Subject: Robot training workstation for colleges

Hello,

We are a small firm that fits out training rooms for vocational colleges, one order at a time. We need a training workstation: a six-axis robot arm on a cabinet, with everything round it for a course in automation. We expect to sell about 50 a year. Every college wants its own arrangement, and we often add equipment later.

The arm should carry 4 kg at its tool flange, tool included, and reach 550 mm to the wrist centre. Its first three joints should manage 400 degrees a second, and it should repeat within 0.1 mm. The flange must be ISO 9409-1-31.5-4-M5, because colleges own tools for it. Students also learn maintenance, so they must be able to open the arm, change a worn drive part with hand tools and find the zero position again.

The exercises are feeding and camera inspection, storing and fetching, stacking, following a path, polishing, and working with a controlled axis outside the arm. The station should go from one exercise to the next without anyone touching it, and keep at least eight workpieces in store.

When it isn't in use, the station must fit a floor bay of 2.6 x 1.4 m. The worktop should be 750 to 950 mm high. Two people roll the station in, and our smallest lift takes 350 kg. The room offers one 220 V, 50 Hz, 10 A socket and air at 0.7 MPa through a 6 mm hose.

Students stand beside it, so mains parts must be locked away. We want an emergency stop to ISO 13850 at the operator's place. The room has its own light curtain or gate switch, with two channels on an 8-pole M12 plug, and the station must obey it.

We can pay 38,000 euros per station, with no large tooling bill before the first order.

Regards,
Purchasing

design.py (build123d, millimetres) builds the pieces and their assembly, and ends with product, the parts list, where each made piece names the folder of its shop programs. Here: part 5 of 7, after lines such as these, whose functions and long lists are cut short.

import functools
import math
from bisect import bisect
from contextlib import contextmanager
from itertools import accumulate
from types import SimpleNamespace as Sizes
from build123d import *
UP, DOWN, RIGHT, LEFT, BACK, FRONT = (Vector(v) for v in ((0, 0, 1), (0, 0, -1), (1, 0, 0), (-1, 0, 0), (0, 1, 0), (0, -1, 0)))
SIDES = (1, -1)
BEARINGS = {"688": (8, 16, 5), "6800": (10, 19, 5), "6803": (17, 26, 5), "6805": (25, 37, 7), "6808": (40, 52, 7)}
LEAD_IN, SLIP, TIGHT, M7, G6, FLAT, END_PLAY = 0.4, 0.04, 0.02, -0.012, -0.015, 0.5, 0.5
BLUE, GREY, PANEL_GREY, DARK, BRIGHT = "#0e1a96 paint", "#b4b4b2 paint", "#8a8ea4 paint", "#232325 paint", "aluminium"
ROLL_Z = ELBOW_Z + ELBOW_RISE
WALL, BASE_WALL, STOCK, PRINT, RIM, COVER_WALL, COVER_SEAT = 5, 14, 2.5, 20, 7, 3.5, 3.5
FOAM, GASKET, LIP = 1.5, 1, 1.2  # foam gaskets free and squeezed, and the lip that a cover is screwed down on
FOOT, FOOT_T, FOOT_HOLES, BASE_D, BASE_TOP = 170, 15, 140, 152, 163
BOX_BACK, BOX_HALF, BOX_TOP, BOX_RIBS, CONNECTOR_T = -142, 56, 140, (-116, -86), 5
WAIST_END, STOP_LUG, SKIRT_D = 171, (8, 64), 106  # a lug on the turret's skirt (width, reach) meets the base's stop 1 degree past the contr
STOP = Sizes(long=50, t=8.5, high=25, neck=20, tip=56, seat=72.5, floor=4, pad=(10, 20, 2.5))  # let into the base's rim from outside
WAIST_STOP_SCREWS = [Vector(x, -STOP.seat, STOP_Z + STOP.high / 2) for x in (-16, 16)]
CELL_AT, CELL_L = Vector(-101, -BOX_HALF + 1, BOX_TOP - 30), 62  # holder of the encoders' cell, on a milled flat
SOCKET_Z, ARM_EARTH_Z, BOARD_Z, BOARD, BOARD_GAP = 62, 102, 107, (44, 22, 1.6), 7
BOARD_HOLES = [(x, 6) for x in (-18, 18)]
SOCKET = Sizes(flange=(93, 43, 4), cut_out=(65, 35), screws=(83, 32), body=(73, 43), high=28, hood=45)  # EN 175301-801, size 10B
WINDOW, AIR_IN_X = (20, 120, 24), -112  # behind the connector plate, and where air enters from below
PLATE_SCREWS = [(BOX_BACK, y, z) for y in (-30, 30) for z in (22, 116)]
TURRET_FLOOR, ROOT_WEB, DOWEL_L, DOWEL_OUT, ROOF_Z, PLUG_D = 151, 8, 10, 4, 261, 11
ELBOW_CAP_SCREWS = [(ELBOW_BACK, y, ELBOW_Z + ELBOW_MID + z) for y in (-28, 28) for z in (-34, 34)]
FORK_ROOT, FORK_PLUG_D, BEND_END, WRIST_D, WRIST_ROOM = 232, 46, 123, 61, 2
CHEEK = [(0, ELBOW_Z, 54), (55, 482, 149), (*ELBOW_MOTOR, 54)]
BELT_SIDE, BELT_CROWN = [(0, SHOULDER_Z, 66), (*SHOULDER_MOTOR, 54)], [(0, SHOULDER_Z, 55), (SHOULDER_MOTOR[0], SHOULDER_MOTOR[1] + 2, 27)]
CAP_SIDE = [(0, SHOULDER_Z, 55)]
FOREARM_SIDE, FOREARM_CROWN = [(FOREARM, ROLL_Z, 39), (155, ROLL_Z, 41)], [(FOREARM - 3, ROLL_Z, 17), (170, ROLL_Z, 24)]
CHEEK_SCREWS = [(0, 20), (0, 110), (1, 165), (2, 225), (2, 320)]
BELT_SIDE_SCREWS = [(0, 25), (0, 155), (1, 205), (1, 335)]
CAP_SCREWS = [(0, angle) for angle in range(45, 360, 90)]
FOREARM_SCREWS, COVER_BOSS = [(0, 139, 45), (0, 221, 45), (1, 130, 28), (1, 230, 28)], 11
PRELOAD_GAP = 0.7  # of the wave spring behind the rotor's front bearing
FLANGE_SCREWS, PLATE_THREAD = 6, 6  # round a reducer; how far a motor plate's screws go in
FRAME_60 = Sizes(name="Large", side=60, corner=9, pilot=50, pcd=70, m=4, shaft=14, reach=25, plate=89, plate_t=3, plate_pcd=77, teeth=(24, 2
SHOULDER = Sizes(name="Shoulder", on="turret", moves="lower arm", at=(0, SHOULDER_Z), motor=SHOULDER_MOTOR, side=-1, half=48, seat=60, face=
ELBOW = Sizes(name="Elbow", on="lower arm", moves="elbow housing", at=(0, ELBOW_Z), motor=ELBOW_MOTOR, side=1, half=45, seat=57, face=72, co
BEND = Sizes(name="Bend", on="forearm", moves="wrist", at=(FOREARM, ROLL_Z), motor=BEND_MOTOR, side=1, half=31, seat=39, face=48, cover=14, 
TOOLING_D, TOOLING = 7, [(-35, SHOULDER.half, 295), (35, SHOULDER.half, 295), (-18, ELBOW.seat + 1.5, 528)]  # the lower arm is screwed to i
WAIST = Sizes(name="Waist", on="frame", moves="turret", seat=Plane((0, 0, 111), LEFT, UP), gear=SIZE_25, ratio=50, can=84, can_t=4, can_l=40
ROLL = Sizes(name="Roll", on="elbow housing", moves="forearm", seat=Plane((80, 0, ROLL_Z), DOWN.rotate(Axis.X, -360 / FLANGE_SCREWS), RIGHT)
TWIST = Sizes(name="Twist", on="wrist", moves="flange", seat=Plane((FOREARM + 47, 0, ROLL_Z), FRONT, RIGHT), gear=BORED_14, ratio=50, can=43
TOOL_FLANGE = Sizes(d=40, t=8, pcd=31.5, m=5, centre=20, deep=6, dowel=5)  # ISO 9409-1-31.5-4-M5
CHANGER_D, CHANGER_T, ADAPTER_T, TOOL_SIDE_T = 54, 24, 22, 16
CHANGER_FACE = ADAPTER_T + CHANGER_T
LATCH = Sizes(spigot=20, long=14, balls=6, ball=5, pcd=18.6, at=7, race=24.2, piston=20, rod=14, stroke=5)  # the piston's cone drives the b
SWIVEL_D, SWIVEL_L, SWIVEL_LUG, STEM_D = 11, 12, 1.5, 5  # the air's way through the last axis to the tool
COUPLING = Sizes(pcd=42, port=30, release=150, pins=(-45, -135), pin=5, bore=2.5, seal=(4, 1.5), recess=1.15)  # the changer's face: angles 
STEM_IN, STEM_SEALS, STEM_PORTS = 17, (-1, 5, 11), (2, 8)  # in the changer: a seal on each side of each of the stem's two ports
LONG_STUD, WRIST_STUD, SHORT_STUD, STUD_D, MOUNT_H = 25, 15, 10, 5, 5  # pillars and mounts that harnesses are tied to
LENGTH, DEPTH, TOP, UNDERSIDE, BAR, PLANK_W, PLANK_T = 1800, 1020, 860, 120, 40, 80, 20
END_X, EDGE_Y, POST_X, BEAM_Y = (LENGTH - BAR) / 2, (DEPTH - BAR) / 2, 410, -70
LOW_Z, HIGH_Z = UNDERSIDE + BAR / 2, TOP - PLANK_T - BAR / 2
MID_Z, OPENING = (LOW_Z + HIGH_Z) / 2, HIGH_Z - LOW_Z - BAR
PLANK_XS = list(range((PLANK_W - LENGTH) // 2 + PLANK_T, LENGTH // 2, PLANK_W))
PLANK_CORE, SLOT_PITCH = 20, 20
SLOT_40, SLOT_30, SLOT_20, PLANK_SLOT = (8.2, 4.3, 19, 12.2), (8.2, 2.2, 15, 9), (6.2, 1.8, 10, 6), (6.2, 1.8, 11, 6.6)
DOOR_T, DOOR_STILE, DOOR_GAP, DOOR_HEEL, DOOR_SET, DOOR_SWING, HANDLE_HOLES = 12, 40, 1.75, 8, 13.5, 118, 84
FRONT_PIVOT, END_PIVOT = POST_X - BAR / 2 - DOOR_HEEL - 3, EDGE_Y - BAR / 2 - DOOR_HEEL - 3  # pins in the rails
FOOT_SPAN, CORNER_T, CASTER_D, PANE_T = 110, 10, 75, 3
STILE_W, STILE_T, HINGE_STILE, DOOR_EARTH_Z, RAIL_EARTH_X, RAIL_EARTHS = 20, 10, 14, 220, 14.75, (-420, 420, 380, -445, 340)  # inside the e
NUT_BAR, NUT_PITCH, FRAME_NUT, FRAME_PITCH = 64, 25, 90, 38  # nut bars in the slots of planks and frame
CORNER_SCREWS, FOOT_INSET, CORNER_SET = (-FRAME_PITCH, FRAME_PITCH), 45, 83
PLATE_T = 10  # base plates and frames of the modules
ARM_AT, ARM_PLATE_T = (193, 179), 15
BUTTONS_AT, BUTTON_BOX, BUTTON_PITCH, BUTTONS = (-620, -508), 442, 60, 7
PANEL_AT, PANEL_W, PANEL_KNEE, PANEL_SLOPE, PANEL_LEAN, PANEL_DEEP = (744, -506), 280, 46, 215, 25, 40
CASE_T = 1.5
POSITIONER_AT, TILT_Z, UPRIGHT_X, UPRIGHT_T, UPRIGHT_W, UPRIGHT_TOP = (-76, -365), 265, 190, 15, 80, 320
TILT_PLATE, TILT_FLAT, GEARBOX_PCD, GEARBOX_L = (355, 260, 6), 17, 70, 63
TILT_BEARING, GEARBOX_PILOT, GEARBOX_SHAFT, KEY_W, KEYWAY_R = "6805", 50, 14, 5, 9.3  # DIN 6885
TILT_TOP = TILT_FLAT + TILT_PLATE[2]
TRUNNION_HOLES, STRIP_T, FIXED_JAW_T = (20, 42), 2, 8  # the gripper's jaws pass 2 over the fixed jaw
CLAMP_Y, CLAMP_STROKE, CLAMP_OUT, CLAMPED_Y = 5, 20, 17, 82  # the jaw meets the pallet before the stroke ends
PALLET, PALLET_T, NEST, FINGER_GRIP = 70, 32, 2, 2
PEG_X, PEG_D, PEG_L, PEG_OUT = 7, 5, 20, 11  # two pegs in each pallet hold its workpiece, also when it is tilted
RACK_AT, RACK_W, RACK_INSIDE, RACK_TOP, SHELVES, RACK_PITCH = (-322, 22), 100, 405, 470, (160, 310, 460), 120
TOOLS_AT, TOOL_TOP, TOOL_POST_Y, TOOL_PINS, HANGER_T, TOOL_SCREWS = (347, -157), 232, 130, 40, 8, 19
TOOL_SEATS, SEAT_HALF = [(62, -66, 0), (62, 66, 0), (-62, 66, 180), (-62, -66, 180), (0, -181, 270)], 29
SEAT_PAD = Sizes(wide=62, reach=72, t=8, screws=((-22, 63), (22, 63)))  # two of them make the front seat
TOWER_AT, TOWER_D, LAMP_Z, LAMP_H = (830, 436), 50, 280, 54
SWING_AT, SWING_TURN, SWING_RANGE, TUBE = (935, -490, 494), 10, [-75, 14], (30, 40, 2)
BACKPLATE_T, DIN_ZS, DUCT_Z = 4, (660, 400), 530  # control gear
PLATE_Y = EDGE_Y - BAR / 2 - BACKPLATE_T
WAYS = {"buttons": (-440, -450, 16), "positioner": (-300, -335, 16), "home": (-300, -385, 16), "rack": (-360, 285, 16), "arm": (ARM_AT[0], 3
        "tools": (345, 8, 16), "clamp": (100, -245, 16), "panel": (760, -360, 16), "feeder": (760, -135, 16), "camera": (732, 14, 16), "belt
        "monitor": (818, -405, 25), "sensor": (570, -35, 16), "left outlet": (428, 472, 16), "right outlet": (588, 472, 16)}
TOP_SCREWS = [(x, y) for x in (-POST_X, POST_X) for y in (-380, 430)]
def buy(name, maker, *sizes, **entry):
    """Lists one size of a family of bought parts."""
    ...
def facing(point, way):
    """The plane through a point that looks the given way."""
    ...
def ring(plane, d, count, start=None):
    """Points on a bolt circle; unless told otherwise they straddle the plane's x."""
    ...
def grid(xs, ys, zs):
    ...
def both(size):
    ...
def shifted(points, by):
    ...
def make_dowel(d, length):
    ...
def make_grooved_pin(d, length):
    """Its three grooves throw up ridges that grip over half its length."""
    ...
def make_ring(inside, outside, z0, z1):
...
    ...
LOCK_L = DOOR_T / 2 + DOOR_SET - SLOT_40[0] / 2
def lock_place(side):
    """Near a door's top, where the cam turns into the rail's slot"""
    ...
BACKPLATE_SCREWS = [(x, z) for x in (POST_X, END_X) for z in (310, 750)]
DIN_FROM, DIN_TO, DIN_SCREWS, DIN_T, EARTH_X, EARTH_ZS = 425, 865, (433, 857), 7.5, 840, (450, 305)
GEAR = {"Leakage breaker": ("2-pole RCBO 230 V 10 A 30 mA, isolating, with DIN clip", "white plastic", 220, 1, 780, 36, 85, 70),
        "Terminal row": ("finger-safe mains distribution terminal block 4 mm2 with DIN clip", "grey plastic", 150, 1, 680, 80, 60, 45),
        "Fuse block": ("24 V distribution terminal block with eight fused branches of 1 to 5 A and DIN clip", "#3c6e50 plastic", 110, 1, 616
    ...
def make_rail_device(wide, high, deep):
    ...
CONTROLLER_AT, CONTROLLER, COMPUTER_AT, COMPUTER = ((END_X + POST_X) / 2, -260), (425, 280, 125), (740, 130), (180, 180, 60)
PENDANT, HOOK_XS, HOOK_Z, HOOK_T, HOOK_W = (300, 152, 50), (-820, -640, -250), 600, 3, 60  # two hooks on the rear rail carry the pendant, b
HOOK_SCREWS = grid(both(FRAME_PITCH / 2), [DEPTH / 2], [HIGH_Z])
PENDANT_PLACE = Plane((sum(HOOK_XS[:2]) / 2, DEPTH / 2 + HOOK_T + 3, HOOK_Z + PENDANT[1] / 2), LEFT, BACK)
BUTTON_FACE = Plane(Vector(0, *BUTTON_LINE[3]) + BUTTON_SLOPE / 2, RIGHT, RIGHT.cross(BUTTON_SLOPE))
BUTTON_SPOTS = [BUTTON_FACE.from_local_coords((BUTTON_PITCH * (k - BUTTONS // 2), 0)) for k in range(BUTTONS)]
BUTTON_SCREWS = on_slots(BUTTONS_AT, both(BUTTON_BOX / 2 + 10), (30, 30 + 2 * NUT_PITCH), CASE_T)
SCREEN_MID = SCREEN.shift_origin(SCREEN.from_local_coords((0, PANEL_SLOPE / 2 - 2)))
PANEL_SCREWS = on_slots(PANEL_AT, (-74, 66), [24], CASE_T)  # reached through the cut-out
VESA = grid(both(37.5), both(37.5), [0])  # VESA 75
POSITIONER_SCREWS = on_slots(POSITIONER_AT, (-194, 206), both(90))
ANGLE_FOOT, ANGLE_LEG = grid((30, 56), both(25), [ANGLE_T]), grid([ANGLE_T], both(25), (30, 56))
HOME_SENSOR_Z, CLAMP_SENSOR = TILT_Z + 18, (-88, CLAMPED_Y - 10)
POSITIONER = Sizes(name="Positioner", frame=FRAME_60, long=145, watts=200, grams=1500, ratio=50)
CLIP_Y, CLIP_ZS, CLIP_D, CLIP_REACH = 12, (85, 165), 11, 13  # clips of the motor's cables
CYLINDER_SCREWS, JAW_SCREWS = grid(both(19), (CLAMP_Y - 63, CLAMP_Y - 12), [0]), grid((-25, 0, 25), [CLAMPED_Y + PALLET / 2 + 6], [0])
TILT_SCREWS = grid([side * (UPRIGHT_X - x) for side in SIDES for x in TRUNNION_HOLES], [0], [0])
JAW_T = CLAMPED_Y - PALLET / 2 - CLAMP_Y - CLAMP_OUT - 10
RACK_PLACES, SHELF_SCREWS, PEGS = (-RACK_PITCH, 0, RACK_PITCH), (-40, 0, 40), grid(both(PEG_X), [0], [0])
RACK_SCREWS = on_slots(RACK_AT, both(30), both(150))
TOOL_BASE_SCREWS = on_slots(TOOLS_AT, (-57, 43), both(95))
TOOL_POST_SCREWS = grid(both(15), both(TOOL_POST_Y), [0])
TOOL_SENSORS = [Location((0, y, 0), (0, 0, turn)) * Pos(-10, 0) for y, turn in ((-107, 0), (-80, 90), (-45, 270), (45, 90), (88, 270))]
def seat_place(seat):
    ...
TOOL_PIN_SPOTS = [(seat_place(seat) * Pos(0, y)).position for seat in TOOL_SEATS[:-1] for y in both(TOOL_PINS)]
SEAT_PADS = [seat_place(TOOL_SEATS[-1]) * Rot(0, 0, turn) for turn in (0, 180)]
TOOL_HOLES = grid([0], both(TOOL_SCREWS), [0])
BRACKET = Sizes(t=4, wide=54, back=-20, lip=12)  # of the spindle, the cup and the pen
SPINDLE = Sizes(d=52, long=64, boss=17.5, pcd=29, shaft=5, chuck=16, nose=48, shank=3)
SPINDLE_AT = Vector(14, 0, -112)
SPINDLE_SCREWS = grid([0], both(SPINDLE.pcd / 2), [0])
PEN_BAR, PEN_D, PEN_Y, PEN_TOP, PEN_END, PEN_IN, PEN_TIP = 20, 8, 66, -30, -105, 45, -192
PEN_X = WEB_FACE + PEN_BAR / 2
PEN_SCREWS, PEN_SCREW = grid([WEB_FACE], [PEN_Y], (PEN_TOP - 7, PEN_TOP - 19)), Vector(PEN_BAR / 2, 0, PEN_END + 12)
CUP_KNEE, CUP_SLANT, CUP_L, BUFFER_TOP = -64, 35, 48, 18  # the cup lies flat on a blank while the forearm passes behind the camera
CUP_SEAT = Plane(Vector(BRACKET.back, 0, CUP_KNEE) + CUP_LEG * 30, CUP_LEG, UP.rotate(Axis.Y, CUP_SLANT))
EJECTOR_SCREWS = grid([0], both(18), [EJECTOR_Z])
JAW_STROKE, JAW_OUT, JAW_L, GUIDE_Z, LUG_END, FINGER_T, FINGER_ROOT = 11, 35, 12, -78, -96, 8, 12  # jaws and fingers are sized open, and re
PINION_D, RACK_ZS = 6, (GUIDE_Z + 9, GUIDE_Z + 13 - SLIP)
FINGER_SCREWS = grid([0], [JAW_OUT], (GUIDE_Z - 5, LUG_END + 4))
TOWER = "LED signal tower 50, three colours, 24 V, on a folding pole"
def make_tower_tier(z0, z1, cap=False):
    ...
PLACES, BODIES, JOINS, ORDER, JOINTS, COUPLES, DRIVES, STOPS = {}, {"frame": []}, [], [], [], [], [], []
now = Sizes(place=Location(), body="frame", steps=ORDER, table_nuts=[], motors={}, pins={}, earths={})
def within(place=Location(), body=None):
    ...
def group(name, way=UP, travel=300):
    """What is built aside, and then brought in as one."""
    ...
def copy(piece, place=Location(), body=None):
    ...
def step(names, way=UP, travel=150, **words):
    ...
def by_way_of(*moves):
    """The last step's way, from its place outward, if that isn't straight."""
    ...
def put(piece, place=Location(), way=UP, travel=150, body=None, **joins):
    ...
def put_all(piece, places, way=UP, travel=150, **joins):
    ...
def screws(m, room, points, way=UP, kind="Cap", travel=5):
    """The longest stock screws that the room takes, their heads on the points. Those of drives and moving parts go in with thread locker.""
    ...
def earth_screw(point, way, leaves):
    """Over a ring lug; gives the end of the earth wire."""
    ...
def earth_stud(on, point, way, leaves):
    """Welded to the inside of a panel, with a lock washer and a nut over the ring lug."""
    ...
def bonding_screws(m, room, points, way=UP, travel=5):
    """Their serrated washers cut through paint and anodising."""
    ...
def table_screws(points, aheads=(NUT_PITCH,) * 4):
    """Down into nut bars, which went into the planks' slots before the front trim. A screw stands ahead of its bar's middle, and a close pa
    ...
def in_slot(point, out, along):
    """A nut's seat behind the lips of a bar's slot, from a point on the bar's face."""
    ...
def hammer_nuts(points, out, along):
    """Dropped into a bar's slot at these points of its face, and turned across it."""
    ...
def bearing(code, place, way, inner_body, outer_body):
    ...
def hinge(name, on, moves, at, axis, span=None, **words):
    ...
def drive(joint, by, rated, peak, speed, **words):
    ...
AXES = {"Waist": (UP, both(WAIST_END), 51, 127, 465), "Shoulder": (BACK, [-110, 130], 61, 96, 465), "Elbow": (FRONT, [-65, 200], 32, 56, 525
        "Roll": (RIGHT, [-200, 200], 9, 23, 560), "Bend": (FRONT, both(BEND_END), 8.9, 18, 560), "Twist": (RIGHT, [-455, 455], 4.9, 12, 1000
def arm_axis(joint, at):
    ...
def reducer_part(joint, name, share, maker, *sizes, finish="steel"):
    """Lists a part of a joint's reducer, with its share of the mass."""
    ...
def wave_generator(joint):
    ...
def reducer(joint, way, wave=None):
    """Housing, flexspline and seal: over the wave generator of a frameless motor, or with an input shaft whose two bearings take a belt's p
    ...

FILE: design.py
def pillar(joint, length, along=BACK):
    return put(buy(f"Tie pillar {length} long", make_pillar, length, bought=f"screw-in stand-off for a cable tie, M3 x {length}", finish="white plastic", grams=length / 25), Plane(tail(joint, "stud"), along, DOWN), DOWN, 20)


def cartridge(joint, *tie_pillar):
    """A frameless motor in its can, with brake and encoder on the can's back, behind the reducer"""
    name, gear, spins = joint.name, joint.gear, f"{joint.name.lower()} input"
    journal, outside, width = BEARINGS[joint.bearing]
    part = lambda what, share, finish: dict(bought=what, finish=finish, grams=round(share * joint.grams))
    motor, brake, encoder = f"frameless servo motor 200 V {joint.watts} W, to {joint.rpm} rpm", f"spring-applied brake 24 V, {joint.brake} across", f"absolute ring encoder 20 bit 5 V, {joint.brake} across"
    encoder += ", with the bus's 120 ohm terminator" * (joint is TWIST)
    arm_axis(joint, joint.seat.origin)
    with within(joint.seat, joint.on):
        with group(f"{name} drive", UP, 170):
            can = put(f"{name} motor can")
            inner, outer = bearing(joint.bearing, (0, 0, 2 - joint.can_l), UP, spins, joint.on)
            stator = put(buy(f"{name} stator", make_frameless_stator, joint, **part(motor, 0.55, "copper")), glue=can)
            with group(f"{name} rotor", UP, 150), within(body=spins):
                shaft = put(f"{name} rotor shaft")
                rotor = put(buy(f"{name} rotor", make_ring, journal + 2 + SLIP, joint.rotor, stator_z(joint) + 0.5, stator_z(joint) + joint.stator_l, **part(motor, 0.15, "steel")), glue=shaft)
            front, floating = bearing(gear.bearing, (0, 0, joint.can_t - gear.boss), UP, spins, joint.on)
            put(buy(f"{name} preload spring", make_ring, outside - 3, outside - 0.2, -0.02, PRELOAD_GAP + 0.02, bought=f"bearing preload wave spring for a {outside} bore, 1.5 high when free", finish="steel", grams=0.3),
                (0, 0, joint.can_t - gear.boss + width), travel=30)
            with within((0, 0, joint.can_t)):
                cover = put(reducer_part(joint, f"Reducer {gear.name} rear cover", 0.14, make_reducer_cover, gear), travel=40)
                wave = put(wave_generator(joint), travel=40, body=spins)  # clocked in view and pressed by its hub, with the shaft's bare tail on the anvil
            magnet, hub = step([copy(buy(f"{name} brake", make_ring_brake, joint, **part(brake, 0.2, "blackened steel"))),
                                copy(buy(f"{name} brake hub", make_brake_hub, joint, **part(brake, 0.035, "steel")), body=spins)], DOWN, 40)  # with the shaft's nose on the anvil
            head, scale = step([copy(buy(f"{name} encoder", make_ring_encoder, joint, **part(encoder, 0.04, "black plastic"))),
                                copy(buy(f"{name} encoder ring", make_ring, journal + SLIP, journal + 6, tail_z(joint) + 0.5, tail_z(joint) + joint.encoder_l + 1, **part(encoder, 0.015, "steel")), body=spins)], DOWN, 40)
            lug = SWIVEL_LUG * (joint is TWIST)
            if lug:
                step([copy("Air swivel", (0, 0, tail_z(joint))), copy("Swivel stem", (0, 0, tail_z(joint)), joint.moves)], DOWN, 90)
            screws(joint.m, joint.encoder_l + joint.brake_l + 3 * joint.m, shifted([tail(joint, "screw"), tail(joint, "other screw")], DOWN * lug), DOWN)
            with within((0, 0, joint.can_t)), group(f"{name} reducer", UP, 100):  # greased, and slid on while the shaft is turned
                reducer(joint, UP, wave)
                with within(body=joint.moves):
                    put_all(dowel(gear.out_m, DOWEL_L), output_dowels(Plane.XY.offset(gear.length + DOWEL_OUT - DOWEL_L), gear), UP, 30, press=f"Reducer {gear.name} flexspline-1")
            now.motors[name] = Sizes(joint=joint, power=stator, brake=magnet, signal=head, pillar=pillar(joint, *tie_pillar))
        screws(gear.m, gear.t + joint.can_t + 2 * gear.m - 1, ring(Plane.XY.offset(joint.can_t + gear.t), gear.pcd, FLANGE_SCREWS, 0))
    JOINS.extend([[outer, can, "press"], [scale, shaft, "glue"], *([other, shaft, "press"] for other in (inner, front, wave, hub))])
    JOINS.append([floating, cover, "glue"])  # retaining compound, cured under the spring's preload
    drive(name.lower(), [stator, rotor], *AXES[name][2:], brake=True)


def servo(joint, spins, flat=0, way=DOWN):
    build = "IP65, with moulded-in cables" if joint is POSITIONER else "built to order"
    part = lambda share, finish: dict(bought=f"AC servo motor 200 V {joint.watts} W, to 6000 rpm, {joint.frame.side} square, {joint.long} long, with 24 V brake and absolute encoder, {build}", finish=finish, grams=round(share * joint.grams))
    stator, brake, encoder, rotor = step([copy(buy(f"{joint.name} stator", make_servo_stator, joint, **part(0.55, "#8c8c8c paint"))),
                                          copy(buy(f"{joint.name} brake", make_servo_brake, joint, **part(0.22, "#9c9c9c paint"))),
                                          copy(buy(f"{joint.name} encoder", make_servo_encoder, joint, **part(0.06, "black plastic"))),
                                          copy(buy(f"{joint.name} rotor", make_servo_rotor, joint, **part(0.17, "steel")), Rot(0, 0, flat), spins)], way, 60)
    now.motors[joint.name] = Sizes(joint=joint, power=stator, brake=brake, signal=encoder)
    return [stator, rotor]


def fork_joint(joint, leads):
    """Reducer, trunnion, motor and belt, all from outside the cheeks"""
    name, gear, frame, pin, out = joint.name.lower(), joint.gear, joint.frame, joint.trunnion, BACK * joint.side
    wall, seat, motor_seat = joint.seat - joint.half - 2, across(joint.at, joint.seat, joint.side), across(joint.motor, joint.seat, joint.side)
    span, lane = seat.origin - motor_seat.origin, belt_lane(frame)
    arm_axis(joint, seat.origin)
    hinge(f"{name} rotor", joint.on, f"{name} rotor", motor_seat.origin, AXES[joint.name][0])
    with within(body=joint.on):
        with within(facing(seat.origin + out * gear.t, -out)), group(f"{joint.name} reducer", DOWN, 100):
            reducer(joint, DOWN)
        screws(gear.m, gear.t + wall - 0.5, ring(seat.offset(gear.t), gear.pcd, FLANGE_SCREWS, 0), out)
        with within(body=joint.moves):
            screws(gear.out_m, joint.web + 2 * gear.out_m, output_ring(across(joint.at, output_y(joint) - joint.web, joint.side), gear), -out)
        with within(across(joint.at, joint.seat, -joint.side)):
            _, outer = bearing(pin.bearing, (0, 0, joint.half - joint.seat - BEARINGS[pin.bearing][2]), UP, joint.on, joint.moves)
            put(pin.name, travel=60)
            screws(pin.m, pin.t + wall - 1, ring(Plane.XY.offset(pin.t), pin.pcd, 4))
        slides = Plane(motor_seat.origin, UP if span.Z else RIGHT, out)
        with group(f"{joint.name} motor", out, joint.long + 60):
            put(f"{frame.name} motor plate", slides)
            with within(motor := Plane(motor_seat.origin, leads, out)):
                by = servo(joint, f"{name} rotor", math.degrees(math.atan2(span.dot(motor.y_dir), span.dot(leads))))
                screws(frame.m, frame.plate_t + 2 * frame.m, ring(Plane.XY.offset(frame.plate_t), frame.pcd, 4))
                now.motors[joint.name].pillar = pillar(joint, LONG_STUD if joint is ELBOW else SHORT_STUD)
        screws(frame.m, frame.plate_t + PLATE_THREAD, ring(slides.offset(frame.plate_t), frame.plate_pcd, 4, 0), out)
        on_motor, on_reducer = (buy(f"{frame.name} {'pulley' if teeth == frame.teeth[0] else 'reducer pulley'}", make_pulley, frame, teeth,
                                    bought=f"timing pulley HTD {frame.pitch}M, {teeth} teeth, bore {frame.shaft} with keyway", finish=BRIGHT, grams=round(pulley_d(frame, teeth) * frame.belt / 13)) for teeth in frame.teeth)
        side, key_l, _ = frame.key
        key = buy(f"{frame.name} key", make_key, frame, bought=f"parallel key DIN 6885 A {side} x {side} x {key_l}", finish="steel", grams=round(side * side * key_l / 140, 1))
        over_key = [(key_top(frame) + 5, 0, 0)]  # the key carries the torque; a set screw on it and retaining compound keep the pulley from fretting
        with within(Plane(seat.origin + out * lane, RIGHT, out), f"{name} input"):
            put(key, way=RIGHT, travel=10)
            by_way_of(RIGHT * side, UP * 40)
            driven = put(on_reducer, travel=40, glue=f"{joint.name} wave generator-1")
            screws(frame.m, 5, over_key, RIGHT, "Set", 80)
        with within(Plane(motor_seat.origin + out * lane, span, -out)):
            put(key, way=RIGHT, travel=10, body=f"{name} rotor")
            by_way_of(RIGHT * side, DOWN * 40)
            long = round(2 * span.length / frame.pitch + sum(frame.teeth) / 2) * frame.pitch
            belt = put(buy(f"{joint.name} belt", make_belt, span.length, *(pulley_d(frame, teeth) for teeth in frame.teeth), 0.35 * frame.pitch, frame.belt, bought=f"timing belt HTD {long}-{frame.pitch}M-{frame.belt}", finish="black rubber", material="rubber", grams=frame.belt), way=DOWN, travel=40)
            with within(body=f"{name} rotor"):
                driver = put(on_motor, way=DOWN, travel=40, glue=by[1])
                screws(frame.m, 5, over_key, RIGHT, "Set")
                by_way_of(RIGHT * pulley_d(frame, frame.teeth[0]) / 2, DOWN * 60)
    JOINS.append([outer, BODIES[joint.moves][0], "press"])
    COUPLES.append({"follows": f"{name} rotor", "drive": f"{name} input", "between": [driver, driven], "belt": belt})
    drive(name, by, *AXES[joint.name][2:], brake=True)


def dowel(d, length):
    return buy(f"Dowel {d} across" if length == DOWEL_L else f"Dowel {d}x{length}", make_dowel, d, length, bought=f"ISO2338 {d}x{length}")


def root_link(joint, link):
    """A link with its cable tube, on to the output of a hollow reducer."""
    face, gear = output_face(joint), joint.gear
    with group(link, face.z_dir, 200):
        casting = put(link)
        put(f"{joint.name} cable tube", joint.seat, -face.z_dir, 30, glue=casting)
    screws(gear.out_m, ROOT_WEB + 2 * gear.out_m, output_ring(face.offset(ROOT_WEB), gear), face.z_dir, travel=240)
    return casting


def grooved_pin(name, d, length):
    return buy(name, make_grooved_pin, d, length, bought=f"half-length grooved pin ISO 8745, {d} x {length}", finish="steel", grams=round(d * d * length / 160))


def plug(d):
    return buy(f"Sealing plug {d} across", make_plug, d, bought=f"rubber sealing plug {d}", finish=BLUE, material="rubber NBR", grams=d // 8 or 0.4)


def put_fittings(seats):
    for seat in seats:
        put("Air fitting", seat, seat.z_dir, 10)


CONNECTOR_FACE = facing((BOX_BACK, 0, 0), LEFT)
BOARD_PLACE = Plane((BOX_BACK + BOARD_GAP, 0, BOARD_Z), BACK, RIGHT)


def build_arm():
    put("Arm plate")
    put("Air bulkhead", (AIR_IN_X, 0, 0))
    put("Arm base")
    screws(8, FOOT_T + ARM_PLATE_T + PLANK_T + 11, grid(both(FOOT_HOLES / 2), both(FOOT_HOLES / 2), [FOOT_T]))
    cartridge(WAIST, LONG_STUD, RIGHT)
    with within(body="turret"):
        turret = root_link(WAIST, "Turret")
        put_all(plug(PLUG_D), ROOF_HOLES, travel=20, press=turret)
    with group("Waist stop", FRONT, 40):
        stop = put("Waist stop")
        for side in SIDES:
            pad = put("Stop pad", stop_flank(side), stop_flank(side).z_dir, 20, glue=stop)
            by_way_of(UP * 30)
            STOPS.append({"joint": "waist", "at": -side * WAIST_END, "between": [turret, pad]})
    screws(6, 16, shifted(WAIST_STOP_SCREWS, FRONT * STOP.t), FRONT, "Button")
    put("Cell holder", facing(CELL_AT, FRONT), FRONT, 80)
    with within(body="lower arm"), group("Lower arm", UP, 150):
        lower_arm = put("Lower arm")
        for side in SIDES:
            put_all(plug(TOOLING_D), [across((x, z), y, side) for x, y, z in TOOLING], BACK * side, 40, press=lower_arm)
    fork_joint(SHOULDER, RIGHT)
    put("Elbow housing", body="elbow housing")
    fork_joint(ELBOW, LEFT)
    cartridge(ROLL, LONG_STUD, Vector(*tail_spots(ROLL, "stud")))
    with within(body="forearm"):
        forearm = root_link(ROLL, "Forearm")
        put(plug(FORK_PLUG_D), facing((FORK_ROOT - 0.5, 0, ROLL_Z), RIGHT), RIGHT, 120, press=forearm)
    put("Wrist housing", way=RIGHT, body="wrist")
    fork_joint(BEND, UP)
    put("Window gasket", CONNECTOR_FACE.offset(-GASKET / 2), LEFT, 40)
    with group("Connector plate", LEFT, 80):
        with within(CONNECTOR_FACE):
            put("Connector plate")
            socket = put("Arm socket")
            screws(4, 8, [(*point, CONNECTOR_T + SOCKET.flange[2]) for point in SOCKET_SCREWS])
            now.earths |= {key: earth_screw(point, DOWN, (-4.5, point[1], 0)) for key, point in ARM_EARTHS.items()}
        with within(BOARD_PLACE):
            put_all(buy("Board spacer", make_ring, 3.2, 6, -BOARD_GAP, 0, bought=f"nylon spacer M3 x {BOARD_GAP}", finish="white plastic", grams=1), BOARD_HOLES)
            put("Encoder board")
            screws(3, 12, shifted(BOARD_HOLES, UP * BOARD[2]))
    screws(4, 12, shifted(PLATE_SCREWS, LEFT * CONNECTOR_T), LEFT)
    cartridge(TWIST, WRIST_STUD, RIGHT)  # plugged in front of the wrist, on the loom's service loop
    with within(body="flange"):
        with within(output_face(TWIST)):
            put("Tool flange")
            screws(3, 10, output_ring(Plane.XY.offset(TOOL_FLANGE.t - 3.5), TWIST.gear))
            with within((0, 0, TOOL_FLANGE.t)):
                for z in STEM_SEALS:
                    put(buy("Stem seal", make_ring, SEAL_ROOT, STEM_D + 0.3, -0.45, 0.45, bought="rubber seal ring 3.8 x 0.75", finish="black rubber", material="rubber NBR", grams=0.01), (0, 0, z), travel=30)
                master, piston, *_ = step([copy("Changer master"), copy("Changer piston", body="changer piston"), copy("Changer contacts"), copy("Changer pins"), *(copy("Changer ball", ball) for ball in LATCH_BALLS)])
                hinge("changer", "flange", "changer piston", (0, 0, CHANGER_FACE), DOWN, [0, LATCH.stroke], type="slide")
                STOPS.extend({"joint": "changer", "at": at, "between": [piston, master]} for at in (0, LATCH.stroke))
                drive("changer", [master, piston], 80, 95, 50)
                put_fittings(MASTER_PORTS)
                screws(5, 16, ring(Plane.XY.offset(10), TOOL_FLANGE.pcd, 4, 0))
                inside, cord = COUPLING.seal
                put(buy("Port seal", make_o_ring, inside, cord, bought=f"ORING {inside}x{cord}"), on_coupling(COUPLING.port, CHANGER_FACE - COUPLING.recess + cord / 2), travel=20, press="Changer master-1")
    for cover, seal, circles, holes, joint, side in (("Shoulder belt cover", "Turret gasket", BELT_SIDE, BELT_SIDE_SCREWS, SHOULDER, -1), ("Shoulder cap", "Cap gasket", CAP_SIDE, CAP_SCREWS, SHOULDER, 1),
                                                     ("Elbow belt cover", "Cheek gasket", CHEEK, CHEEK_SCREWS, ELBOW, 1), ("Elbow cable cover", "Cheek gasket", CHEEK, CHEEK_SCREWS, ELBOW, -1),
                                                     ("Forearm cover", "Forearm gasket", FOREARM_SIDE, FOREARM_SCREWS, BEND, 1), ("Forearm cover", "Forearm gasket", FOREARM_SIDE, FOREARM_SCREWS, BEND, -1)):
        with within(body=joint.on):
            put(seal, (0, side * (joint.face + GASKET / 2), 0), BACK * side, 40)
            put(cover, Location((0, 0, 2 * ROLL_Z), (180, 0, 0)) if cover in PLACES else Location(), BACK * side, 40)
            screws(3, 10, rim_points(circles, holes, side * (joint.face + GASKET + COVER_SEAT)), BACK * side)
    with within(body="elbow housing"):
        put("Hatch gasket", HATCH_FACE.offset(GASKET / 2), LEFT, 40, glue="Elbow housing-1")  # self-adhesive
        put("Elbow cap", way=LEFT, travel=60)
        screws(3, 10, shifted(ELBOW_CAP_SCREWS, LEFT * COVER_SEAT), LEFT)
    put("Arm plug", CONNECTOR_FACE, LEFT, 40, clamp=socket)


# Each corner plate: its place, its turn, and the side of it on which its rail lies
CORNERS = [(Location((x, y, UNDERSIDE), (0, 0, turn)), turn, rail) for side in SIDES
           for x, y, turn, rail in ((side * (END_X - FOOT_INSET), CORNER_SET - EDGE_Y, 90, -side), (side * (END_X - CORNER_SET), EDGE_Y - FOOT_INSET, 90 - 90 * side, side))]
# What loads the frame is screwed to nut bars: corner plates, partition, backplate, pendant hooks, top and monitor arm. Their middles on the bars' faces, and the way out of these
FRAME_NUTS = [*(((place * Pos(0, FOOT_INSET * rail)).position, DOWN) for place, _, rail in CORNERS), *((point, LEFT) for point in PARTITION_SCREWS[0][0]),
              *((Vector(x, PLATE_Y + BACKPLATE_T, z), FRONT) for x, z in BACKPLATE_SCREWS), *((HOOK_SCREWS[1] + RIGHT * x, BACK) for x in HOOK_XS),
              *((Vector(x, y - math.copysign(FRAME_PITCH, y), TOP - PLANK_T), UP) for x, y in TOP_SCREWS),
              *((Vector(END_X, -EDGE_Y, SWING_AT[2]) + out * BAR / 2, out) for out in (FRONT, RIGHT))]


def slide_nuts(centre, along, length):
    """The nut bars of one bar, from its end."""
    offs = [(point - out * BAR / 2 - Vector(centre), in_slot(point, out, along)) for point, out in FRAME_NUTS if abs(out.dot(along)) < 0.5]
    if seats := [seat for off, seat in offs if off.cross(along).length < 1 and off.length < length / 2]:
        put_all("Frame nut", seats, along, length)


def slide_bar(piece, centre, along, length, way, travel, nuts=()):
    """A bar with a button head in each end, slid in along the slots of its neighbours."""
    with group(f"{piece} {len(PLACES.get(piece, [])) + 1}", way, travel):
        with within(Plane(centre, LEFT if along == BACK else BACK, along)):
            put(piece)
            for side in SIDES:
                bonding_screws(8, 20, [(0, 0, side * (length / 2 + SLOT_40[1]))], UP * side)
            for z in nuts:
                put("Beam nut", facing((0, BAR / 2 - SLOT_40[1], z), BACK), UP, length)
        slide_nuts(centre, along, length)

def build_frame():
    bays = [(-END_X, -POST_X), (-POST_X, POST_X), (POST_X, END_X)]
    slide_bar("Cross rail", (-END_X, 0, LOW_Z), BACK, DEPTH - 2 * BAR, BACK, DEPTH)
    for x0, x1 in bays:
        if x1 == POST_X:
            slide_bar("Beam", (0, BEAM_Y, LOW_Z), RIGHT, x1 - x0 - BAR, FRONT, DEPTH / 2)
        slide_bar("End rail" if x1 == END_X else "Cross rail", (x1, 0, LOW_Z), BACK, DEPTH - 2 * BAR, BACK, DEPTH)
    put_all("Side floor", grid(both((END_X + POST_X) / 2), [0], [FLOOR_Z]), FRONT, DEPTH)
    put("Front floor", (0, (BEAM_Y - EDGE_Y) / 2, FLOOR_Z), FRONT, 600)
    put("Rear floor", (0, (BEAM_Y + EDGE_Y) / 2, FLOOR_Z), BACK, 600)
    for x in both(POST_X):
        slide_bar("Post", (x, BEAM_Y, MID_Z), UP, OPENING, FRONT, DEPTH / 2)
        slide_bar("Cross rail", (x, 0, HIGH_Z), BACK, DEPTH - 2 * BAR, BACK, DEPTH)
    for points, out, along in PARTITION_SCREWS[1:]:  # in the cross rails, once the posts have passed
        for point in points:
            way = along * math.copysign(1, point.Y)
            put("Frame nut", in_slot(point - way * FRAME_PITCH, out, along), way, FRAME_NUT + BAR)
    put("Partition")
    by_way_of(LEFT * 60, UP * 750)
    for points, out, _ in PARTITION_SCREWS:
        bonding_screws(6, 12, shifted(points, out * PARTITION_T), out, travel=100)
    for y in both(FOOT_HOLES / 2):  # under the arm
        slide_bar("Beam", (0, ARM_AT[1] + y, HIGH_Z), RIGHT, 2 * POST_X - BAR, BACK, DEPTH / 2, [ARM_AT[0] + x for x in both(FOOT_HOLES / 2)])
    for rail, y, turn in (("Front rail", -EDGE_Y, 0), ("Rear rail", EDGE_Y, 180)):
        put(rail, Plane((0, y, LOW_Z), BACK, RIGHT), RIGHT, LENGTH + 50)
        slide_nuts((0, y, LOW_Z), RIGHT, LENGTH)
        for side in SIDES:
            slide_bar("Post", (side * POST_X, y, MID_Z), UP, OPENING, RIGHT * side, 550)
            put("Inlet panel" if turn and side > 0 else "Side panel", Location((side * (END_X + POST_X) / 2, y, MID_Z), (0, 0, turn)), RIGHT * side, 550)
            slide_bar("Post", (side * END_X, y, MID_Z), UP, OPENING, RIGHT * side, 80)
    put("Rear panel", Location((0, EDGE_Y, MID_Z), (0, 0, 180)), UP, 750)
    put("End panel", Location((-END_X, 0, MID_Z), (0, 0, -90)), UP, 750)
    for rail, y in (("Front rail", -EDGE_Y), ("Rear rail", EDGE_Y)):
        put(rail, Plane((0, y, HIGH_Z), BACK, RIGHT), RIGHT, LENGTH + 50)
        slide_nuts((0, y, HIGH_Z), RIGHT, LENGTH)
    for side in SIDES:
        slide_bar("End rail" if side > 0 else "Cross rail", (side * END_X, 0, HIGH_Z), BACK, DEPTH - 2 * BAR, RIGHT * side, 80)
    nut = buy("Lock nut M12", make_nut, 12, 18, 10.8, bought="ISO4032 M12")
    for place, turn, rail in CORNERS:
        with within(place):
            put("Corner plate", way=DOWN, travel=60)
            screws(6, 20, grid(CORNER_SCREWS, [FOOT_INSET * rail], [-CORNER_T]), DOWN)
            with group(f"Foot {len(PLACES['Corner plate'])}", DOWN, 30):
                put("Levelling foot", (-FOOT_SPAN / 2, 0, -UNDERSIDE))
                put(nut, (-FOOT_SPAN / 2, 0, -CORNER_T - 10.8))
            step([copy(piece, Location((FOOT_SPAN / 2, 0, -UNDERSIDE), (0, 0, -45 - turn))) for piece in ("Caster fork", "Caster wheel")], DOWN, 30)


def put_lock(door):
    barrel = put("Lock barrel", travel=40)
    put(buy("Lock nut M16", make_nut, 16, 20, 4, bought="thin nut M16 x 1.5 of a cam lock", finish="zinc steel", grams=4), facing((0, 0, -CASE_T), DOWN), DOWN)
    with within(body=f"{door} lock"):
        core = put("Lock core", travel=40)
        cam = put("Lock cam", way=DOWN)
        by_way_of(DOWN * 5, LEFT * 40, DOWN * 150)
        screws(4, 8, [(0, 0, -LOCK_L - 2.6)], DOWN, travel=150)
        hinge(now.body, door, now.body, (0, 0, 0), UP, [0, 90], holds_by=[core, barrel])
        STOPS.extend({"joint": now.body, "at": at, "between": [cam, barrel]} for at in (0, 90))


def build_doors():
    pin, washer = grooved_pin("Door pin", 6, 50), buy("Door washer", make_ring, 6.4, 12, 0, 1.6, bought="NYLON M6")
    for kind, rail, pivot, wall in (("clear", "Front rail", FRONT_PIVOT, Location((0, -EDGE_Y - DOOR_SET, MID_Z))), ("end", "End rail", END_PIVOT, Location((END_X + DOOR_SET, 0, MID_Z), (0, 0, 90)))):
        wall_t = DOOR_T if kind == "clear" else CASE_T + STILE_T
        inside, handle_x = wall_t - DOOR_T / 2, handle_points(pivot, 0)[0].X
        with within(wall):
            hammer_nuts([(0, DOOR_SET, OPENING / 2)], DOWN, RIGHT)
            catch = put("Door catch", (0, DOOR_SET + wall_t - DOOR_T + 0.5, OPENING / 2), DOWN, 40)
            screws(6, 20, [(0, DOOR_SET, OPENING / 2 - 9)], DOWN)
            for side, hand in ((1, "left"), (-1, "right")):
                name = f"{hand} {kind} door"
                put_all(washer, [facing((-side * pivot, 0, end * OPENING / 2), DOWN * end) for end in SIDES], FRONT, 40)
                with within(door := Plane((-side * pivot, 0, 0), RIGHT * side, UP * side), name), group(name, FRONT, 100):
                    frame = stile = put("Far end door frame" if name == "right end door" else f"{kind.capitalize()} door frame")
                    first = {}
                    if kind == "clear":
                        put("Clear door pane", way=BACK, glue=frame)
                    else:
                        put("End door infill", way=BACK, weld=frame)  # spot welds
                        _, stile = put_all("End door stile", grid((HINGE_STILE, handle_x), [inside - STILE_T / 2], [0]), BACK, weld=frame)  # stitch welds
                        now.earths[name] = earth_screw((HINGE_STILE, inside, -side * DOOR_EARTH_Z), BACK, DOWN * side)
                        first = {f"{name} lock": 90} | ({"monitor swing": SWING_RANGE[0]} if hand == "left" else {})
                    strike = put("Strike plate", (handle_x, inside, side * (DOOR_HALF - 8)), BACK, glue=stile)
                    put("Door handle", (handle_x, -DOOR_T / 2, 0), FRONT)
                    screws(4, wall_t + 9, handle_points(pivot, inside), BACK, "Button")
                    hinge(name, "frame", name, (0, 0, 0), DOWN, [0, 88 if "monitor swing" in first else DOOR_SWING], **({"after": first} if first else {}))
                STOPS.append({"joint": name, "at": 0, "between": [strike, catch]})
                for k, end in ((1, -1), (2, 1)):
                    put(pin, facing((-side * pivot, 0, end * (OPENING / 2 + BAR)), DOWN * end), UP * end, 60, press=f"{rail}-{k}")
                if first:
                    with within(door, name), within(lock_place(side)):
                        put_lock(name)


def build_control_gear():
    inside = EDGE_Y + PANEL_FOLD / 2 - PANEL_T
    with within(Plane(SWITCH_AT, LEFT, BACK)):
        put("Main switch", travel=60)
        screws(4, 8, grid([0], SWITCH_SCREWS, [-PANEL_T]), DOWN)
    now.earths |= {on: earth_stud(on, (END_X - off, side * inside, 215), FRONT * side, DOWN) for on, off, side in (("Inlet panel-1", 38, 1), ("Side panel-1", 70, -1))}
    with within(Plane(FAN_AT, LEFT, BACK)):
        put("Cabinet fan", (0, 0, -PANEL_T), DOWN, 60)
        put("Fan filter", travel=40)
        screws(4, 20, shifted(FAN_SCREWS, UP * FILTER_T), UP, "Button")
    with within((0, PLATE_Y, 0)):
        with group("Backplate", FRONT, 200):
            put("Backplate")
            rails = put_all("Mounting rail", grid([0], [0], DIN_ZS), FRONT)
            bonding_screws(4, 6, grid(DIN_SCREWS, [-1], DIN_ZS), FRONT)
            now.earths |= {key: earth_screw((EARTH_X, 0, z), FRONT, leaves) for key, z, leaves in zip(("backplate", "to frame"), EARTH_ZS, (UP, DOWN))}
            put("Duct", (0, 0, DUCT_Z), FRONT)
            bonding_screws(4, 6, grid(DIN_SCREWS, [-2], [DUCT_Z]), FRONT)
            for name, (what, finish, grams, rail, x, *size) in sorted(GEAR.items(), key=lambda item: -item[1][4]):
                put(buy(name, make_rail_device, *size, bought=what, finish=finish, grams=grams), (x, 0, DIN_ZS[rail]), LEFT, x - DIN_FROM + 100, clamp=rails[rail])
        bonding_screws(6, 15.5, [(x, 0, z) for x, z in BACKPLATE_SCREWS], FRONT)
        put("Duct lid", (0, 0, DUCT_Z), FRONT, clamp="Duct-1")
    now.earths |= {y: earth_screw((END_X - RAIL_EARTH_X, y, LOW_Z + BAR / 2), UP, LEFT) for y in RAIL_EARTHS}
    for piece, (x, z) in INLETS.items():
        put(piece, facing((x, EDGE_Y + PANEL_FOLD / 2, z), BACK), BACK, 40)
        put(buy("Gland nut", make_nut, 20, 25, 5, bought="gland lock nut M20 x 1.5", finish="brass", grams=6), facing((x, EDGE_Y + PANEL_FOLD / 2 - PANEL_T, z), FRONT), FRONT, 40)
    put("Robot controller", (*CONTROLLER_AT, FLOOR_Z), UP, 750, rests="Side floor-2")
    for x in HOOK_XS:
        with within((x, 0, 0)):
            put("Pendant hook", way=BACK)
            bonding_screws(6, 12, shifted(HOOK_SCREWS, BACK * HOOK_T), BACK)
    JOINS.append([put("Teach pendant", PENDANT_PLACE, rests="Pendant hook-1"), "Pendant hook-2", "rests"])
    by_way_of(UP * 50, BACK * 100)
    put("Computer", (*COMPUTER_AT, FLOOR_Z), UP, 750, rests="Side floor-2")


def plank_at(x):
    return now.planks[min(PLANK_XS, key=lambda middle: abs(middle - x))]


def build_top():
    z, edge = TOP - PLANK_T / 2, (DEPTH - PLANK_T) / 2
    now.planks = {x: put(next((name for name, under in DRILLED_PLANKS.items() if abs(under - x) < PLANK_W / 2), "Plank"), Plane((x, 0, z), LEFT, BACK), travel=40) for x in PLANK_XS}
    bonding_screws(6, 12, [(x, y, TOP - PLANK_T + 2) for x, y in TOP_SCREWS], travel=25)
    put_all("End trim", [Plane((x, 0, z), LEFT, BACK) for x in both((LENGTH - PLANK_T) / 2)], travel=40)
    step(now.table_nuts, FRONT, DEPTH)
    for key, (x, y, d) in WAYS.items():
        if "outlet" in key:
            put("Spare outlet", (x, y, TOP), travel=40, press=plank_at(x))
        else:
            put(buy(f"Grommet {d} across", make_grommet, d, bought=f"rubber sleeve grommet {d} x {PLANK_T}", finish="black rubber", material="rubber", grams=d // 8), (x, y, TOP), DOWN, 40, press=plank_at(x))
    for side in SIDES:
        with within(Plane((0, side * edge, z), FRONT * side, LEFT * side)):
            put("Long trim", way=LEFT, travel=40)
            screws(5, 25, grid([TRIM_SEAT], [0], TRIM_SCREWS), LEFT, "Sunk")


def build_consoles():
    with within((*BUTTONS_AT, TOP)):
        with group("Button box"):
            box = put("Button box")
            put("Right box end", way=RIGHT, weld=box)  # TIG, ground flush
            put("Left box end", way=LEFT, weld=box)
            out = BUTTON_FACE.z_dir
            put_all("Push button", [facing(point, out) for point in BUTTON_SPOTS[:-1]], out, 60)
            put("Stop button", facing(BUTTON_SPOTS[-1], out), out, 60)
            put_all(buy("Button nut", make_nut, 22, 26, 4, bought="ring nut M22 x 1 of a push button", finish="zinc steel", grams=5), [facing(point - out * CASE_T, -out) for point in BUTTON_SPOTS], -out, 40)
        table_screws(BUTTON_SCREWS)
    with within((*PANEL_AT, TOP)):
        with group("Panel housing"):
            band = put("Panel band")
            put("Panel floor", way=DOWN, weld=band)
            put("Panel front", way=FRONT, weld=band)  # TIG, ground flush
            put("Panel back", way=BACK, weld=band)
        table_screws(PANEL_SCREWS)
        with within(SCREEN_MID):
            JOINS.append([*step([copy("Touch panel"), copy("Touch glass")], UP, 80), "glue"])
            screws(4, 8, shifted(VESA, DOWN * (PANEL_DEEP + CASE_T)), DOWN)
    with within((*TOWER_AT, TOP)):
        lamps = [buy(f"Tower {colour} lamp", make_tower_tier, LAMP_Z + k * LAMP_H, LAMP_Z + (k + 1) * LAMP_H, bought=TOWER, finish=f"{shade} plastic", grams=50) for k, (colour, shade) in enumerate((("yellow", "#b4b414"), ("red", "#b40a14"), ("green", "#0a9614")))]
        step([copy(piece) for piece in ("Tower stand", *lamps, buy("Tower cap", make_tower_tier, LAMP_Z + 3 * LAMP_H, LAMP_Z + 3 * LAMP_H + 11, True, bought=TOWER, finish="#c8c8c8 plastic", grams=15))])
        table_screws(grid(both(SLOT_PITCH), [0], [PLATE_T]), (0, 0))


def put_pallet(at, on):
    with within(at), group(f"Pallet {len(PLACES.get('Pallet', [])) + 1}", UP, 30):
        pallet = put("Pallet", rests=on)
        put_all(grooved_pin("Pallet peg", PEG_D, PEG_L), shifted(PEGS, UP * (PALLET_T + PEG_OUT - PEG_L)), travel=30, press=pallet)
    return pallet


def build_positioner():
    put("Positioner base")
    table_screws(POSITIONER_SCREWS)
    put("Tie strip", (0, 0, PLATE_T))
    for side, kind in ((-1, "Drive"), (1, "Tail")):
        inward = LEFT * side
        with within(Location((side * UPRIGHT_X, 0, PLATE_T + STRIP_T), (0, 0, 90 + 90 * side))):
            put("Foot angle", Plane.XZ)
            screws(6, 16, ANGLE_FOOT, UP, "Button")
            post = put(f"{kind} upright", facing((0, 0, TILT_Z - PLATE_T - STRIP_T), RIGHT))
            screws(6, 20, ANGLE_LEG, RIGHT)
        with within(facing((side * UPRIGHT_X, 0, TILT_Z), inward)):
            inner, outer = bearing(TILT_BEARING, (0, 0, -BEARINGS[TILT_BEARING][2]), UP, "tilting plate", "frame")
            stub = put(f"{kind} trunnion", Rot(0, 0, 180), travel=60, body="tilting plate", press=inner)
        JOINS.append([outer, post, "press"])
    with within(facing((-UPRIGHT_X - UPRIGHT_T, 0, TILT_Z), RIGHT)):
        with group("Positioner drive", DOWN, 60):
            _, output, sun = step([copy("Gearbox case"), copy("Gearbox output", Rot(0, 0, 180), "tilting plate"), copy("Gearbox input", body="positioner rotor")])
            with within((0, 0, -GEARBOX_L)):
                stator, rotor = servo(POSITIONER, "positioner rotor")
                for side in SIDES:
                    screws(4, 12, [point for point in ring(Plane.XY.offset(6), FRAME_60.pcd, 4) if point.X * side > 0])
                    by_way_of(UP * 15, RIGHT * 40 * side)
        screws(5, 22, ring(Plane.XY.offset(UPRIGHT_T), GEARBOX_PCD, 4), travel=70)
    clips = [facing((-UPRIGHT_X - UPRIGHT_T, CLIP_Y, z), LEFT) for z in CLIP_ZS]
    put_all("Cable clip", clips, LEFT, 30)
    screws(4, 8, [clip.offset(2).origin for clip in clips], LEFT)
    with within(facing((-UPRIGHT_X - UPRIGHT_T / 2, -UPRIGHT_W / 2, HOME_SENSOR_Z), FRONT)):
        put("Barrel sensor")
        screws(4, 10, [(0, 0, 3)])
    with within((0, 0, TILT_Z + TILT_TOP), "tilting plate"):
        plate = put("Tilting plate")
        screws(5, 14, TILT_SCREWS, UP, "Sunk")
        cylinder, ram = step([copy("Clamp cylinder", (0, CLAMP_Y, 0)), copy("Clamp ram", (0, CLAMP_Y, 0), "clamp jaw")])
        screws(5, 40, shifted(CYLINDER_SCREWS, UP * 34.5))
        with within((0, CLAMP_Y + CLAMP_OUT + 10, 0), "clamp jaw"):
            put("Moving jaw")
            screws(5, JAW_T + 10, grid(both(16), [JAW_T], [14]), BACK, "Sunk")
        put("Fixed jaw", (0, JAW_SCREWS[0].Y, 0))
        screws(4, 16, shifted(JAW_SCREWS, UP * FIXED_JAW_T), UP, "Sunk")
        put("Barrel sensor", (*CLAMP_SENSOR, 0))
        screws(4, 10, [(*CLAMP_SENSOR, 3)])
        put_pallet(Location((0, CLAMPED_Y, 0), (0, 0, 90)), plate)  # the jaws squeeze it while the plate tilts
        hinge("positioner", "frame", "tilting plate", (0, 0, -TILT_TOP), RIGHT, [-90, 90])
        hinge("positioner rotor", "frame", "positioner rotor", (-UPRIGHT_X - 100, 0, -TILT_TOP), RIGHT)
        hinge("clamp", "tilting plate", "clamp jaw", (0, CLAMP_Y, 21), BACK, [-CLAMP_OUT, 0], type="slide")  # without a pallet it goes on to the end of its stroke
    STOPS.append({"joint": "clamp", "at": -CLAMP_OUT, "between": [ram, cylinder]})
    COUPLES.append({"follows": "positioner rotor", "drive": "positioner", "ratio": POSITIONER.ratio, "between": [sun, output], "unit": True})
    drive("positioner", [stator, rotor], 28, 44, 90, brake=True)
    drive("clamp", [cylinder, ram], 190, 290, 100)


SENSOR_PLACES = [facing((-RACK_W / 2, y, z - PLATE_T / 2), LEFT) for z in SHELVES for y in RACK_PLACES]


def build_rack():
    with group("Storage rack", UP, 500):
        put("Rack side", (0, -RACK_INSIDE / 2, 0))
        put("Rack foot", (0, 0, PLATE_T), BACK)
        shelves = put_all("Shelf", grid([0], [0], SHELVES), BACK)
        put("Rack side", Location((0, RACK_INSIDE / 2, 0), (0, 0, 180)), BACK)
        for side in SIDES:
            screws(4, 20, grid(SHELF_SCREWS, [side * (RACK_INSIDE / 2 + PLATE_T)], [z - PLATE_T / 2 for z in (PLATE_T, *SHELVES)]), BACK * side, "Sunk")
        put_all("Pallet sensor", SENSOR_PLACES, LEFT, 30)
        screws(3, 20, [place.offset(12).origin for place in SENSOR_PLACES], LEFT)
    table_screws(RACK_SCREWS)
    stock = (("Flat block", "Flat block", "Round block"), ("Flat block", "Round block", "Small block"), ("Tall block", "Sleeve", "Wedge block"))
    for shelf, z, row in zip(shelves, SHELVES, stock):
        for y, piece in zip(RACK_PLACES, row):
            pallet = put_pallet((0, y, z - NEST), shelf)
            put(piece, facing((0, y, z - NEST + PALLET_T), UP if piece in ("Round block", "Sleeve") else FRONT), rests=pallet)
            by_way_of(UP * (PEG_OUT + 3), RIGHT * 100)


def put_gripper(grips):
    first, second, idler = (f"{grips.lower()} {which}" for which in ("finger", "thumb", "pinion"))
    shut = [Rot(0, 0, turn) * Pos(0, -JAW_STROKE) for turn in (0, 180)]
    case, pinion, *jaws = step([copy("Gripper"), copy("Gripper pinion", body=idler), copy("Gripper jaw", shut[0], first), copy("Gripper jaw", shut[1], second)])
    hinge(idler, "frame", idler, (0, 0, RACK_ZS[1]), UP)
    for name, jaw, place in zip((first, second), jaws, shut):
        with within(place, name):
            put(f"{grips} finger", way=BACK, travel=30)
            screws(4, 20, shifted(FINGER_SCREWS, BACK * FINGER_ROOT), BACK, "Button")
            hinge(name, "frame", name, (0, JAW_OUT, GUIDE_Z), BACK, [0, JAW_STROKE], type="slide")
        STOPS.extend({"joint": name, "at": at, "between": [jaw, case]} for at in (0, JAW_STROKE))
    feed = math.radians(PINION_D / 2)
    COUPLES.append({"follows": idler, "drive": first, "ratio": 1 / feed, "between": [pinion, jaws[0]], "unit": True})
    COUPLES.append({"follows": second, "drive": idler, "ratio": feed, "between": [jaws[1], pinion], "unit": True})
    drive(first, [case, jaws[0]], 80, 100, 80)


def put_spindle():
    put("Spindle bracket")
    with within(SPINDLE_AT):
        motor, shaft = step([copy("Spindle motor"), copy("Spindle shaft", body="spindle")], RIGHT, 70)
        screws(4, 10, shifted(SPINDLE_SCREWS, DOWN * BRACKET.t), DOWN)
        put("Polishing point", (0, 0, -SPINDLE.nose), DOWN, 30, "spindle", press=shaft)  # the collet grips it all round
        hinge("spindle", "frame", "spindle", (0, 0, 0), DOWN)
    drive("spindle", [motor, shaft], 0.035, 0.1, 24000)


def put_suction_cup():
    put("Suction bracket")
    put("Vacuum ejector", way=RIGHT, travel=50)
    screws(4, 20, EJECTOR_SCREWS, RIGHT, "Button")
    with within(CUP_SEAT):
        plunger = put("Cup plunger", way=DOWN, travel=30)
        put("Lock nut M12", (0, 0, BRACKET.t))
        by_way_of(UP * BUFFER_TOP, BACK * 50)
        put("Suction cup", (0, 0, -CUP_L), DOWN, 20, press=plunger)


def put_pen():
    put("Pen bracket")
    with within((PEN_X, PEN_Y, 0)):
        put("Pen holder", way=RIGHT, travel=40)
        put("Pen", way=DOWN)
        screws(4, 5, [(PEN_D / 2 + 5 - SLIP / 2, 0, PEN_SCREW.Z)], RIGHT, "Set")
    screws(4, 12, shifted(PEN_SCREWS, LEFT * BRACKET.t), LEFT)


def build_tool_rack():
    with group("Tool rack"):
        put("Tool rack base")
        put_all("Tool rack post", grid([0], both(TOOL_POST_Y), [TOOL_TOP / 2]))
        screws(8, 25, TOOL_POST_SCREWS, DOWN, "Sunk")
    table_screws(TOOL_BASE_SCREWS)
    with within((0, 0, TOOL_TOP)):
        plate = put("Tool rack plate")
        screws(8, 25, TOOL_POST_SCREWS, UP, "Sunk")
        put_all(grooved_pin("Tool pin", 6, 16), shifted(TOOL_PIN_SPOTS, DOWN * PLATE_T), travel=30, press=plate)
        put_all("Tool sensor", TOOL_SENSORS, travel=30)
        screws(3, 20, [place.position + UP * 14 for place in TOOL_SENSORS])
        for place in SEAT_PADS:
            with within(place):
                pad = put("Seat pad")
                screws(4, 16, shifted(SEAT_PAD.screws, UP * SEAT_PAD.t))
                put("Tool pin", (0, TOOL_PINS, 0), travel=30, press=pad)
        tools = {"Spindle": put_spindle, "Part gripper": lambda: put_gripper("Part"), "Pallet gripper": lambda: put_gripper("Pallet"), "Suction": put_suction_cup, "Pen": put_pen}
        for seat, (name, put_tool) in zip(TOOL_SEATS, tools.items()):
            in_front = seat is TOOL_SEATS[-1]
            with within(seat_place(seat) * Pos(0, 0, SEAT_PAD.t * in_front)):
                with group(f"{name} tool"):
                    put_tool()
                    put("Tool hanger", rests=pad if in_front else plate)
                    with within((0, 0, HANGER_T)):
                        with group(f"{name} coupling", UP, 40):
                            step([copy("Changer plate"), copy("Tool contacts")])
                            put_fittings(TOOL_PORTS)
                        length, kind = (25, "Cap") if "gripper" in name else (20, "Button")
                        screws(4, length, shifted(TOOL_HOLES, UP * TOOL_SIDE_T / 2), UP, kind)
                by_way_of(UP * 10, RIGHT * 60)
        JOINS.append([f"Tool hanger-{len(TOOL_SEATS)}", "Seat pad-1", "rests"])
